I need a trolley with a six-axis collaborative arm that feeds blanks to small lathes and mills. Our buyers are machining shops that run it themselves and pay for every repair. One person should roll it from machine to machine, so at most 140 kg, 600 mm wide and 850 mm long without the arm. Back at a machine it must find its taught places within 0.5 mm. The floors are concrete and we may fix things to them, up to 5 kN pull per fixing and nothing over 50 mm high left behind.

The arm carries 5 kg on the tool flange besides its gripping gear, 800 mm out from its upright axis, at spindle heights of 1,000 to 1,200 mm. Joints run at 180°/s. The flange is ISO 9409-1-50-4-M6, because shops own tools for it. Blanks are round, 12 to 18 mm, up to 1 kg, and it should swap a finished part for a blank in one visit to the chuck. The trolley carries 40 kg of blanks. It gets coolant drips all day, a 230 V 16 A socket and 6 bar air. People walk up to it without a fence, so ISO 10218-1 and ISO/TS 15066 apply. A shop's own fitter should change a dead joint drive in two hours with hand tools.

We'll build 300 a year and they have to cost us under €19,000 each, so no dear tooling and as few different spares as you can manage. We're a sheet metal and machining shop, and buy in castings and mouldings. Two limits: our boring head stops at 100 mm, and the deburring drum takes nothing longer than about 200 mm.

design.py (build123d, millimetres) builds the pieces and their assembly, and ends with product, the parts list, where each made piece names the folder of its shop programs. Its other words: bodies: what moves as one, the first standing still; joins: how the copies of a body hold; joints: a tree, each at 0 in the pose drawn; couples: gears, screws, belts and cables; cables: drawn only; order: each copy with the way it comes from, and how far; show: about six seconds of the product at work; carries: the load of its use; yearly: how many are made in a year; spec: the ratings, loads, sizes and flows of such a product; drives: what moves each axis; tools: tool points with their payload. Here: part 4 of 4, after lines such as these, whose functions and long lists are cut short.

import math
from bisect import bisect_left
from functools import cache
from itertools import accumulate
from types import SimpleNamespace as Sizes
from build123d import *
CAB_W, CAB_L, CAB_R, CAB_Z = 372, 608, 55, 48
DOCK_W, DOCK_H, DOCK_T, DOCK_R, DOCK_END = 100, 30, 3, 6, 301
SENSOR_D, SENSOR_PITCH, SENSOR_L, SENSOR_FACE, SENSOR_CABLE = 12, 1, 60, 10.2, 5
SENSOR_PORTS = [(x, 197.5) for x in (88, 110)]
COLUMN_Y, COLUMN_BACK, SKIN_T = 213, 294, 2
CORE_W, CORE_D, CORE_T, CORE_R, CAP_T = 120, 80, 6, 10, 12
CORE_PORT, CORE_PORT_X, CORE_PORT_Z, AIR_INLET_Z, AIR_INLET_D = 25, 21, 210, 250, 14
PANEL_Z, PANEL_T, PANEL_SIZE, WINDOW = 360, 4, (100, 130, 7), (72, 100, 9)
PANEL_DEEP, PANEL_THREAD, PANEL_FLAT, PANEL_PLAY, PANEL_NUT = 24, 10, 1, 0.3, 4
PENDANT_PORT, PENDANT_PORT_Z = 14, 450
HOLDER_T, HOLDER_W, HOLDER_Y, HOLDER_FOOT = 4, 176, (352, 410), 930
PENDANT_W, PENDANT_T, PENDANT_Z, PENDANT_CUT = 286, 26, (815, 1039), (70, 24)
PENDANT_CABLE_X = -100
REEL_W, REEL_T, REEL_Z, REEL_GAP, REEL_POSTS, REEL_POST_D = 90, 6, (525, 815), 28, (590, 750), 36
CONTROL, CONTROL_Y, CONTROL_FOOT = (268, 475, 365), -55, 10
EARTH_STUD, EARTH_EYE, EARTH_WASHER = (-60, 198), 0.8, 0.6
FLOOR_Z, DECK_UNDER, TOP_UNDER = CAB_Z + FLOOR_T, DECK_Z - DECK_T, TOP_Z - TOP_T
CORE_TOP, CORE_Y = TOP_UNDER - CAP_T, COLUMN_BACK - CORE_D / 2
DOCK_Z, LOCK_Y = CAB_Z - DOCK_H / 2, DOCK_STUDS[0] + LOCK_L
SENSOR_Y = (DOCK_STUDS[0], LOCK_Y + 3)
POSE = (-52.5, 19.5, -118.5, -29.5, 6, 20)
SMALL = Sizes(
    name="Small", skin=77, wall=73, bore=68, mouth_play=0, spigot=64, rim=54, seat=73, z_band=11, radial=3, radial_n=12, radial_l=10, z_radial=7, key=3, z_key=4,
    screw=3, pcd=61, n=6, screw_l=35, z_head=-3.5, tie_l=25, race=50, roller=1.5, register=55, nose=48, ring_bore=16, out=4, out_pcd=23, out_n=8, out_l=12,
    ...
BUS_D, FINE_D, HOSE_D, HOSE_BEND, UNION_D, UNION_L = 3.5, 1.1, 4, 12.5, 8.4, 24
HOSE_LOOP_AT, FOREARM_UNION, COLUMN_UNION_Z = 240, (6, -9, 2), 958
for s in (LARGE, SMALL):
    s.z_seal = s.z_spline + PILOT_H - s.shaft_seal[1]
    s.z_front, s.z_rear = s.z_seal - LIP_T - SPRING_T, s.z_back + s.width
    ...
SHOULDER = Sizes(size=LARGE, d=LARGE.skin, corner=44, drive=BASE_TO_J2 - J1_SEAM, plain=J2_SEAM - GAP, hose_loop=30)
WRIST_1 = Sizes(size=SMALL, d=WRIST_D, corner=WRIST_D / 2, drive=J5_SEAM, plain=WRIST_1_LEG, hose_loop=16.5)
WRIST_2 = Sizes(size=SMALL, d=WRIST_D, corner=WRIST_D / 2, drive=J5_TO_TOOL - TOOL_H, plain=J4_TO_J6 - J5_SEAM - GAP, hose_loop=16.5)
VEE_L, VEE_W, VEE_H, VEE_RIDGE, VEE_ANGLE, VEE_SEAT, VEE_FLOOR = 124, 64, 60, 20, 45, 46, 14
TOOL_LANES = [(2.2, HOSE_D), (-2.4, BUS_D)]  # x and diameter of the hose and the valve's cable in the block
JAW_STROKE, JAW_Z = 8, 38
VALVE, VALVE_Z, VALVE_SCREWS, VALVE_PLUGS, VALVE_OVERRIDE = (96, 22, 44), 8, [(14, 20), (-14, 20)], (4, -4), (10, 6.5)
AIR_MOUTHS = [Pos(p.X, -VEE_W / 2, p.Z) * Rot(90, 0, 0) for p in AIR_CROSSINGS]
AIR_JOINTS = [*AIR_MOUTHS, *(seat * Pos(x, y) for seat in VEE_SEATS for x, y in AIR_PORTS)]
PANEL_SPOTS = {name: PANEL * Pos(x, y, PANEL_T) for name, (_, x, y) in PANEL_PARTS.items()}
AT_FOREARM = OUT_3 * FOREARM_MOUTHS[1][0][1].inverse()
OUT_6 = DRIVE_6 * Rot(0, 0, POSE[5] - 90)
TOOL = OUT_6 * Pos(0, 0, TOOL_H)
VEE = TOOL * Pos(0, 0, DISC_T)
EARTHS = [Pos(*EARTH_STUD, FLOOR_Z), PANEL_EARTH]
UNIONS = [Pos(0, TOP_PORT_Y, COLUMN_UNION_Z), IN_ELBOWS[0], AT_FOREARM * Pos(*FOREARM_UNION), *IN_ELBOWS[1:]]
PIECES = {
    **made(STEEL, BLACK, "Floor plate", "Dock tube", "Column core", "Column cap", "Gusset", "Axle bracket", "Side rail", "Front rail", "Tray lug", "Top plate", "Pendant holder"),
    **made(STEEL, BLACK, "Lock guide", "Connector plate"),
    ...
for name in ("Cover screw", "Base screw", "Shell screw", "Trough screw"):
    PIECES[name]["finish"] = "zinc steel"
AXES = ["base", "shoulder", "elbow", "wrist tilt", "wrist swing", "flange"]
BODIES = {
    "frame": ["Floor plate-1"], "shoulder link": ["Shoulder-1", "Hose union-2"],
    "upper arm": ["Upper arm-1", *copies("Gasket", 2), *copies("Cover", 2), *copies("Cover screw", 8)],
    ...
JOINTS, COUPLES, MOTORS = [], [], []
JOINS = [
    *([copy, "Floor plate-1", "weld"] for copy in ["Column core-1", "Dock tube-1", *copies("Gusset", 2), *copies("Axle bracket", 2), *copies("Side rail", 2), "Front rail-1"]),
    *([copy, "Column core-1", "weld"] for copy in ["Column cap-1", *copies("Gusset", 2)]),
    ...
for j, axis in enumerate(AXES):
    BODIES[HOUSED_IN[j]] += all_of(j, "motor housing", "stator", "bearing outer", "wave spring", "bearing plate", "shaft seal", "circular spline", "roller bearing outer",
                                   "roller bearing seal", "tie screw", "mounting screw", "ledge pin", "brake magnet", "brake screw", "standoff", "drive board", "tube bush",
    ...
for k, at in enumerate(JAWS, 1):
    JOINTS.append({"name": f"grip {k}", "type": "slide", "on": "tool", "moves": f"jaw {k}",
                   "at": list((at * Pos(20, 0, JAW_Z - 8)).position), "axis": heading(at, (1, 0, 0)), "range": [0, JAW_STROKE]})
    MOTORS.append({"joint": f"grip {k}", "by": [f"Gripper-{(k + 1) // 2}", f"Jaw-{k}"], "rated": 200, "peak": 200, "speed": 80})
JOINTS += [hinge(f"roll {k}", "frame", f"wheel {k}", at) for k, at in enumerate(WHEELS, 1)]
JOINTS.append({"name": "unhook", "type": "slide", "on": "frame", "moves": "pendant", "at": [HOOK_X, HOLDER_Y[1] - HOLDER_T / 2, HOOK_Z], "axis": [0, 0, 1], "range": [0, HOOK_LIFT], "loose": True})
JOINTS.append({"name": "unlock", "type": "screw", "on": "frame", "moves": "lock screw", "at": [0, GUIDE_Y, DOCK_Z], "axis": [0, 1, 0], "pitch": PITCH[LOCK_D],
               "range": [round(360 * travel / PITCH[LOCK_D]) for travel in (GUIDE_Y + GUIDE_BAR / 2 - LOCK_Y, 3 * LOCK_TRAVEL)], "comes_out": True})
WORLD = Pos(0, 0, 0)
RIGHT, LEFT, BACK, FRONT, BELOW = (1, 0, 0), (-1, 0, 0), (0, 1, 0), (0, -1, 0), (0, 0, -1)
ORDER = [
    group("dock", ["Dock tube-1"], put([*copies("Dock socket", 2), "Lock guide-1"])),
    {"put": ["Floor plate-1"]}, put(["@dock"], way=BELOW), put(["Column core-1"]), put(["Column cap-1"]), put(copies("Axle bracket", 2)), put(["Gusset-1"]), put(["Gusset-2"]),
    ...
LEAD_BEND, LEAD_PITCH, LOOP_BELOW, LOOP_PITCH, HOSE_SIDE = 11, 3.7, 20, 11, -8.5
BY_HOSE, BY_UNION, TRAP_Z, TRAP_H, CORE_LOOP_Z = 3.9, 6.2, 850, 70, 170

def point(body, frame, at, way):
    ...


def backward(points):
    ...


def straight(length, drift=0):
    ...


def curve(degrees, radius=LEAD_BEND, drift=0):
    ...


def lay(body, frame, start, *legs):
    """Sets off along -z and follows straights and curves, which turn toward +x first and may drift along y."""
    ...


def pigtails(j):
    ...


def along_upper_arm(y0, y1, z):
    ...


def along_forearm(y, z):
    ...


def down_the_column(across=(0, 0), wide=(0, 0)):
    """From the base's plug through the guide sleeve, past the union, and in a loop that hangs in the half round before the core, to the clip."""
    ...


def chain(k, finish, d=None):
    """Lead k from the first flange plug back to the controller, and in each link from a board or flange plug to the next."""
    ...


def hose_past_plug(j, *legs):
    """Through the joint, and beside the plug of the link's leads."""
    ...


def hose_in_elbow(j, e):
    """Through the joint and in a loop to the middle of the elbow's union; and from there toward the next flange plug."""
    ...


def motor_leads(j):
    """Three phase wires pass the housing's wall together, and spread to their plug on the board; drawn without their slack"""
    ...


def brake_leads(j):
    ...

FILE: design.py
def to_valve(x, plug):
    """Through the gripper block, and over its ridge to the valve."""
    y, top = -(VEE_W + VALVE[1]) / 2, VALVE_Z + VALVE[2] + 2
    return [point("tool", VEE, at, way) for at, way in (
        ((x, 0, VEE_H - 12), (0, 0, 1)), ((x, 0, VEE_H + 2), (0, 0, 1)), ((x, -14, VEE_H + 16), FRONT), ((plug, y + 14, VEE_H + 16), FRONT),
        ((plug, y, VEE_H + 2), BELOW), ((plug, y, top), BELOW))]


def valve_cable():
    """Four cores: 24 V and the bus."""
    return {"d": BUS_D, "finish": "grey rubber", "through": [point("tool", OUT_6, (-BY_HOSE, 0, SMALL.z_socket), (0, 0, 1)), *to_valve(TOOL_LANES[1][0], VALVE_PLUGS[1])]}


def on_panel(name, x, z):
    """A terminal behind the connector plate, by its place from the middle of its part."""
    deep = PANEL_DEEP if name in ("switch", "fuse") else PANEL_THREAD
    return tuple((PANEL_SPOTS[name] * Pos(x, -z, -deep)).position)


def mains_cores():
    """Live through the fuse, live and neutral through the switch to the controller; earth to its screws in the connector plate and the floor plate, and on to the controller."""
    rear, wall, low = CONTROL_Y + CONTROL[1] / 2, COLUMN_BACK - CORE_D + CORE_T, CORE_PORT_Z
    eye, plate_eye = (tuple((at * Pos(16, 0, EARTH_WASHER + 2.6)).position) for at in EARTHS)
    moved = lambda place, *by: tuple(Vector(place) + Vector(by))
    near, far, behind = wall + 7, wall + 27, COLUMN_BACK - 38
    # Down the core and in a loop, which lets the plate come 150 out of its window, to the port in the core's front.
    looped = lambda x, z: [((x, far, z), BELOW), ((x, far, CORE_LOOP_Z), BELOW), ((x, near + 10, CORE_LOOP_Z - 10), FRONT), ((x, near, CORE_LOOP_Z), (0, 0, 1)),
                           ((x, near, low - 10), (0, 0, 1)), ((x, near - 10, low), FRONT)]
    onward = lambda x, start: [(start, FRONT), ((start[0], far + 12, start[2]), FRONT), *looped(x, start[2] - 14), ((x, rear, low), FRONT)]
    link = lambda a, b: [(a, FRONT), (((a[0] + b[0]) / 2, behind, (a[2] + b[2]) / 2), (b[0] - a[0], 0, b[2] - a[2])), (b, BACK)]
    earth_x, earth_pin = -CORE_PORT_X - 6, on_panel("inlet", -3, 3)
    runs = [("brown", link(on_panel("inlet", 4, 0), on_panel("fuse", 0, -3))), ("brown", link(on_panel("fuse", 0, 3), on_panel("switch", 3, -3))),
            ("blue", link(on_panel("inlet", -1, -4), on_panel("switch", -3, -3))),
            ("brown", onward(6 - CORE_PORT_X, on_panel("switch", 3, 3))), ("blue", onward(-CORE_PORT_X, on_panel("switch", -3, 3))),
            ("green and yellow", [(earth_pin, FRONT), (moved(earth_pin, 0, -7, 0), FRONT), (moved(plate_eye, -8, -21, -13), (-0.2, 0, 1)), (moved(plate_eye, -10, -10, -1.5), BACK), (moved(plate_eye, 0, 0, -1.5), RIGHT)]),
            ("green and yellow", [(moved(plate_eye, 0, 0, 1.5), LEFT), (moved(plate_eye, -11, -11, 1.5), FRONT), ((earth_x, far + 12, PANEL_Z + 1.5), FRONT), *looped(earth_x, PANEL_Z - 11),
                                  ((earth_x, eye[1] + 10, low), FRONT), ((earth_x, eye[1], low - 10), BELOW), ((earth_x, eye[1], eye[2] + 17), BELOW), (moved(eye, 0, 1.5, 0), LEFT)]),
            ("green and yellow", [(moved(eye, 0, -1.5, 0), RIGHT), ((0, eye[1] - 2, eye[2] + 26), (0, 0, 1)), ((0, rear, eye[2] + 42), FRONT)])]
    return [{"d": 3, "finish": f"{colour} rubber", "through": [point("frame", WORLD, place, way) for place, way in run]} for colour, run in runs]


def machine_cable():
    """From the socket for the tended machine, in a loop like the mains cores, and under the pendant's cable to the controller."""
    (x, y, z), port, low = on_panel("socket", 0, 0), CORE_PORT_X, CORE_PORT_Z - 6
    return {"d": 6, "finish": "grey rubber", "through": [point("frame", WORLD, at, way) for at, way in (
        ((x, y, z), FRONT), ((x, y - 20, z - 20), BELOW), ((port + 26, CORE_Y + 20, CORE_LOOP_Z), BELOW), ((port + 13, CORE_Y + 5, CORE_LOOP_Z - 20), (-13, -15, 0)),
        ((port, CORE_Y - 10, CORE_LOOP_Z), (0, 0, 1)), ((port, CORE_Y - 10, low - 19), (0, 0, 1)), ((port, CORE_Y - 29, low), FRONT), ((port, CONTROL_Y + CONTROL[1] / 2, low), FRONT))]}


def sensor_cable(y, port):
    """Four cores, from a dock sensor under the floor plate and up through its grommet to the controller."""
    (x, port_y), bend, tail, rear = port, DOCK_H / 2, SENSOR_FACE + SENSOR_L, CONTROL_Y + CONTROL[1] / 2
    way, high = math.copysign(1, port_y - y), FLOOR_Z + CONTROL_FOOT
    return {"d": SENSOR_CABLE, "finish": "yellow rubber", "through": [point("frame", WORLD, at, along) for at, along in (
        ((tail, y, DOCK_Z), RIGHT), ((x, y + way * (x - tail), DOCK_Z), (0, way, 0)), ((x, port_y - way * bend, DOCK_Z), (0, way, 0)), ((x, port_y, CAB_Z), (0, 0, 1)),
        ((x, port_y, high), (0, 0, 1)), ((x, rear, high + bend), FRONT))]}


def air_hoses():
    """Six lengths from the regulator to the valve, with a union before each flange plug that a link is pushed over."""
    column, front = backward(down_the_column()), COLUMN_BACK - CORE_D
    inlet = [point("frame", WORLD, at, way) for at, way in (((0, COLUMN_BACK - 14, AIR_INLET_Z), FRONT), ((0, front, AIR_INLET_Z), FRONT), ((0, front - 20, AIR_INLET_Z + 20), (0, 0, 1)))]
    in_hub = curve(90, HOSE_BEND), curve(-90, HOSE_BEND)
    (shoulder, to_j2), (inner, to_j4), (outer, to_j5) = (hose_in_elbow(j, e) for j, e in ((0, SHOULDER), (4, WRIST_1), (5, WRIST_2)))
    to_j3 = [point("forearm", UNIONS[2], (0, 0, z), BELOW) for z in (UNION_L / 2, 0)]
    forearm = lay("forearm", AT_FOREARM, FOREARM_UNION, straight(UNION_L / 2), curve(-270, HOSE_BEND + 1, HOSE_SIDE - 2), straight(20))
    lengths = [[*inlet, *column[:-3]], [*column[-4:-1], *shoulder],
               [*to_j2, *hose_past_plug(1, *in_hub), *along_upper_arm(HOSE_SIDE, -HOSE_SIDE, -74), *backward(hose_past_plug(2, *in_hub)), *to_j3],
               [*forearm, *along_forearm(-HOSE_SIDE, -10), *backward([*to_j4, *hose_past_plug(3)])],
               backward([*to_j5, *inner]), [*backward(outer), *to_valve(TOOL_LANES[0][0], VALVE_PLUGS[0])]]
    return [{"d": HOSE_D, "finish": "black rubber", "through": run} for run in lengths]


def pendant_cable():
    """Down from the pendant, over the reel, into the column and on to the controller; of the spare turns on the reel one is drawn"""
    x, y, rear = CORE_PORT_X, COLUMN_BACK + REEL_GAP / 2, CONTROL_Y + CONTROL[1] / 2
    start = point("pendant", WORLD, (PENDANT_CABLE_X, HOLDER_Y[1] + PENDANT_T / 2, PENDANT_Z[0] - 18), BELOW)
    return {"d": 6, "finish": "black rubber", "through": [start] + [point("frame", WORLD, at, way) for at, way in (
        ((-60, 385, 560), (0.15, -0.15, -1)), ((-34, 342, 505), (0.4, -1, 0)),
        ((-x - 0.5, y, 550), (0, 0, 1)), ((-x - 0.5, y, REEL_POSTS[1]), (0, 0, 1)), ((0, y, REEL_POSTS[1] + x + 0.5), RIGHT), ((x + 0.5, y, REEL_POSTS[1]), BELOW),
        ((x + 0.5, y, 550), BELOW), ((x, COLUMN_BACK + 28, PENDANT_PORT_Z + 28), BELOW), ((x, COLUMN_BACK, PENDANT_PORT_Z), FRONT),
        ((x, CORE_Y + 6, PENDANT_PORT_Z), FRONT), ((x, CORE_Y - 14, PENDANT_PORT_Z - 20), BELOW), ((x, CORE_Y - 14, CORE_PORT_Z + 22), BELOW),
        ((x, CORE_Y - 36, CORE_PORT_Z), FRONT), ((x, rear, CORE_PORT_Z), FRONT))]}


# Supply rails
#   230 V, 8 A: mains inlet, fuse and two-pole main switch on the connector plate, to the controller; the earth core has its own screws in that plate and in the floor plate.
#   48 V, 30 A, motors: controller, through its two stop contactors, from board to board; a red and a black core, 2.5 mm2 to J3 and 1.5 mm2 (20 A) beyond.
#     One large joint takes 19 A at its peak; the controller slows a move that would take more than 30 A in all.
#     Its chopper and 200 W resistor lie on the arm's side of the contactors and take the braking energy above 53 V; each board has a clamp diode too.
#   48 V, fused 3 A, brakes: controller, through its brake relay, a core of the violet cable. No motor can feed this rail.
#   24 V, fused 2 A, always on: pendant, machine socket, dock sensors, and by a core of the violet cable the boards' logic and the valve. So the turns are counted
#     through a stop; before the mains drop they are stored, and the two absolute rings show at the next start whether a braked joint has moved.
#   12 V and 3.3 V, 0.3 A: made on each drive board from the higher of 24 V and 48 V, for gate drivers, microcontrollers, bus and encoders.
# Loads
#   Motors: three-phase bridge of the joint's board (19 A peak at J1 to J3, 10 A at J4 to J6), three orange leads and a plug.
#     Force and speed are checked in two channels on each board; the second takes away the gate supply and drops the brake, and if it stops answering the controller opens its contactors.
#   Brakes: the board's two brake transistors in series, 48 V to lift and then pulsed to 24 V, two white leads and a plug; they close when the brake relay opens.
#   Encoders: two read heads soldered on each board. Bus: CAN, a pair in the violet cable, ended with 120 ohms in the controller and by the jumper on J6's board.
#   Valve: 24 V and the bus, by the grey cable from the tool's plug. Air: regulator on the column, black hose with five unions, through all joints to the valve.
#     The regulator is locked at 4 bar, 133 N a jaw, where hands can reach the fingers; its knob also shuts off the air and vents the hose.
#     From the valve, four drilled passages with an O-ring at each end open and shut the grippers. With its coils off a valve centres and its check valves close:
#     no jaw moves at a stop, and a blank stays held if power or air fails. The hand overrides open a gripper without power.
#   Stop button: two channels in the pendant's cable. The drives brake and the valves centre; then contactors and brake relay open (stop category 1).
#   Dock sensors: two channels each, by a yellow cable to the controller's safety inputs. The contactors stay open unless the stud is there and the lock screw home.
#   Brake release: while the pendant's release is held, the brake relay closes with the motors dead, and the chosen joint's board lifts its brake.
#   Machine socket: door, chuck and start signals, and two channels of the tended machine's stop circuit, by a grey cable to the controller.
CABLES = [
    *chain(1, "red rubber"), *chain(-1, "black rubber"), *chain(0, "#6a3d9a rubber", BUS_D),
    *(lead for j in range(6) for lead in pigtails(j) + motor_leads(j) + brake_leads(j)), valve_cable(), *air_hoses(),
    pendant_cable(), machine_cable(), *mains_cores(), *map(sensor_cable, SENSOR_Y, SENSOR_PORTS)]
# The block's four passages, from the valve's face to the grippers' seats, at the most that the regulator gives.
AIR_FLOWS = [{"of": "air", "bar": 6, "in": list((VEE * mouth * Pos(0, 0, -1)).position), "out": list((VEE * port * Pos(0, 0, -1)).position), "bore": 2.5}
             for mouth, port in zip(AIR_MOUTHS, AIR_JOINTS[len(AIR_MOUTHS):])]


# ---------------------------------------------------------------- the work cycle
OVER_DECK, AT_DECK = (-34, -69, -118, 42, 70, -112), (-34, -86, -106, 37, 70, -112)
BEFORE_CHUCK, AT_CHUCK = (-109, -33, -101, 83, 35, -52), (-106, -41, -84, 89, 38, -49)


def swapped(angles):
    """Half a turn of the flange brings the other gripper forward."""
    return (*angles[:5], angles[5] + 180)


def move(seconds, angles=(), **openings):
    jaws = {f"grip {first + k}": openings[name] for name, first in (("blank", 1), ("part", 3)) if name in openings for k in (0, 1)}
    return {"move": {**{axis: angle - drawn for axis, angle, drawn in zip(AXES, angles, POSE)}, **jaws}, "seconds": seconds}


# Takes a blank from the deck, takes the finished part from the machine's chuck, and puts the blank in its place.
SHOW = [move(1.2, OVER_DECK, blank=JAW_STROKE), move(0.4, AT_DECK), move(0.2, blank=0), move(0.3, OVER_DECK),
        move(0.9, BEFORE_CHUCK, part=JAW_STROKE), move(0.3, AT_CHUCK), move(0.2, part=0), move(0.3, BEFORE_CHUCK),
        move(1, swapped(BEFORE_CHUCK)), move(0.3, swapped(AT_CHUCK)), move(0.2, blank=JAW_STROKE), move(0.3, swapped(BEFORE_CHUCK)), move(0.9, POSE, blank=0)]
product = {
    "name": "Machine-tending trolley with six-axis collaborative arm",
    "yearly": 300,
    "pieces": PIECES,
    "bodies": BODIES,
    "joins": JOINS,
    "joints": JOINTS,
    "couples": COUPLES,
    "drives": MOTORS,
    "tools": [{"on": "Tool flange-1", "at": list(TOOL.position), "payload_kg": 5}],
    "cables": CABLES,
    "order": ORDER,
    "show": SHOW,
    "carries": [{"on": ["Deck-1"], "newtons": 400}],
    "spec": {"grams": 120000, "volts": 230, "mates": [["Tool flange-1", "PCD 50"]], "loads": [{"on": "Tool flange-1", "newtons": 50, "way": [0, 0, -1]}],
             "flows": AIR_FLOWS},
}
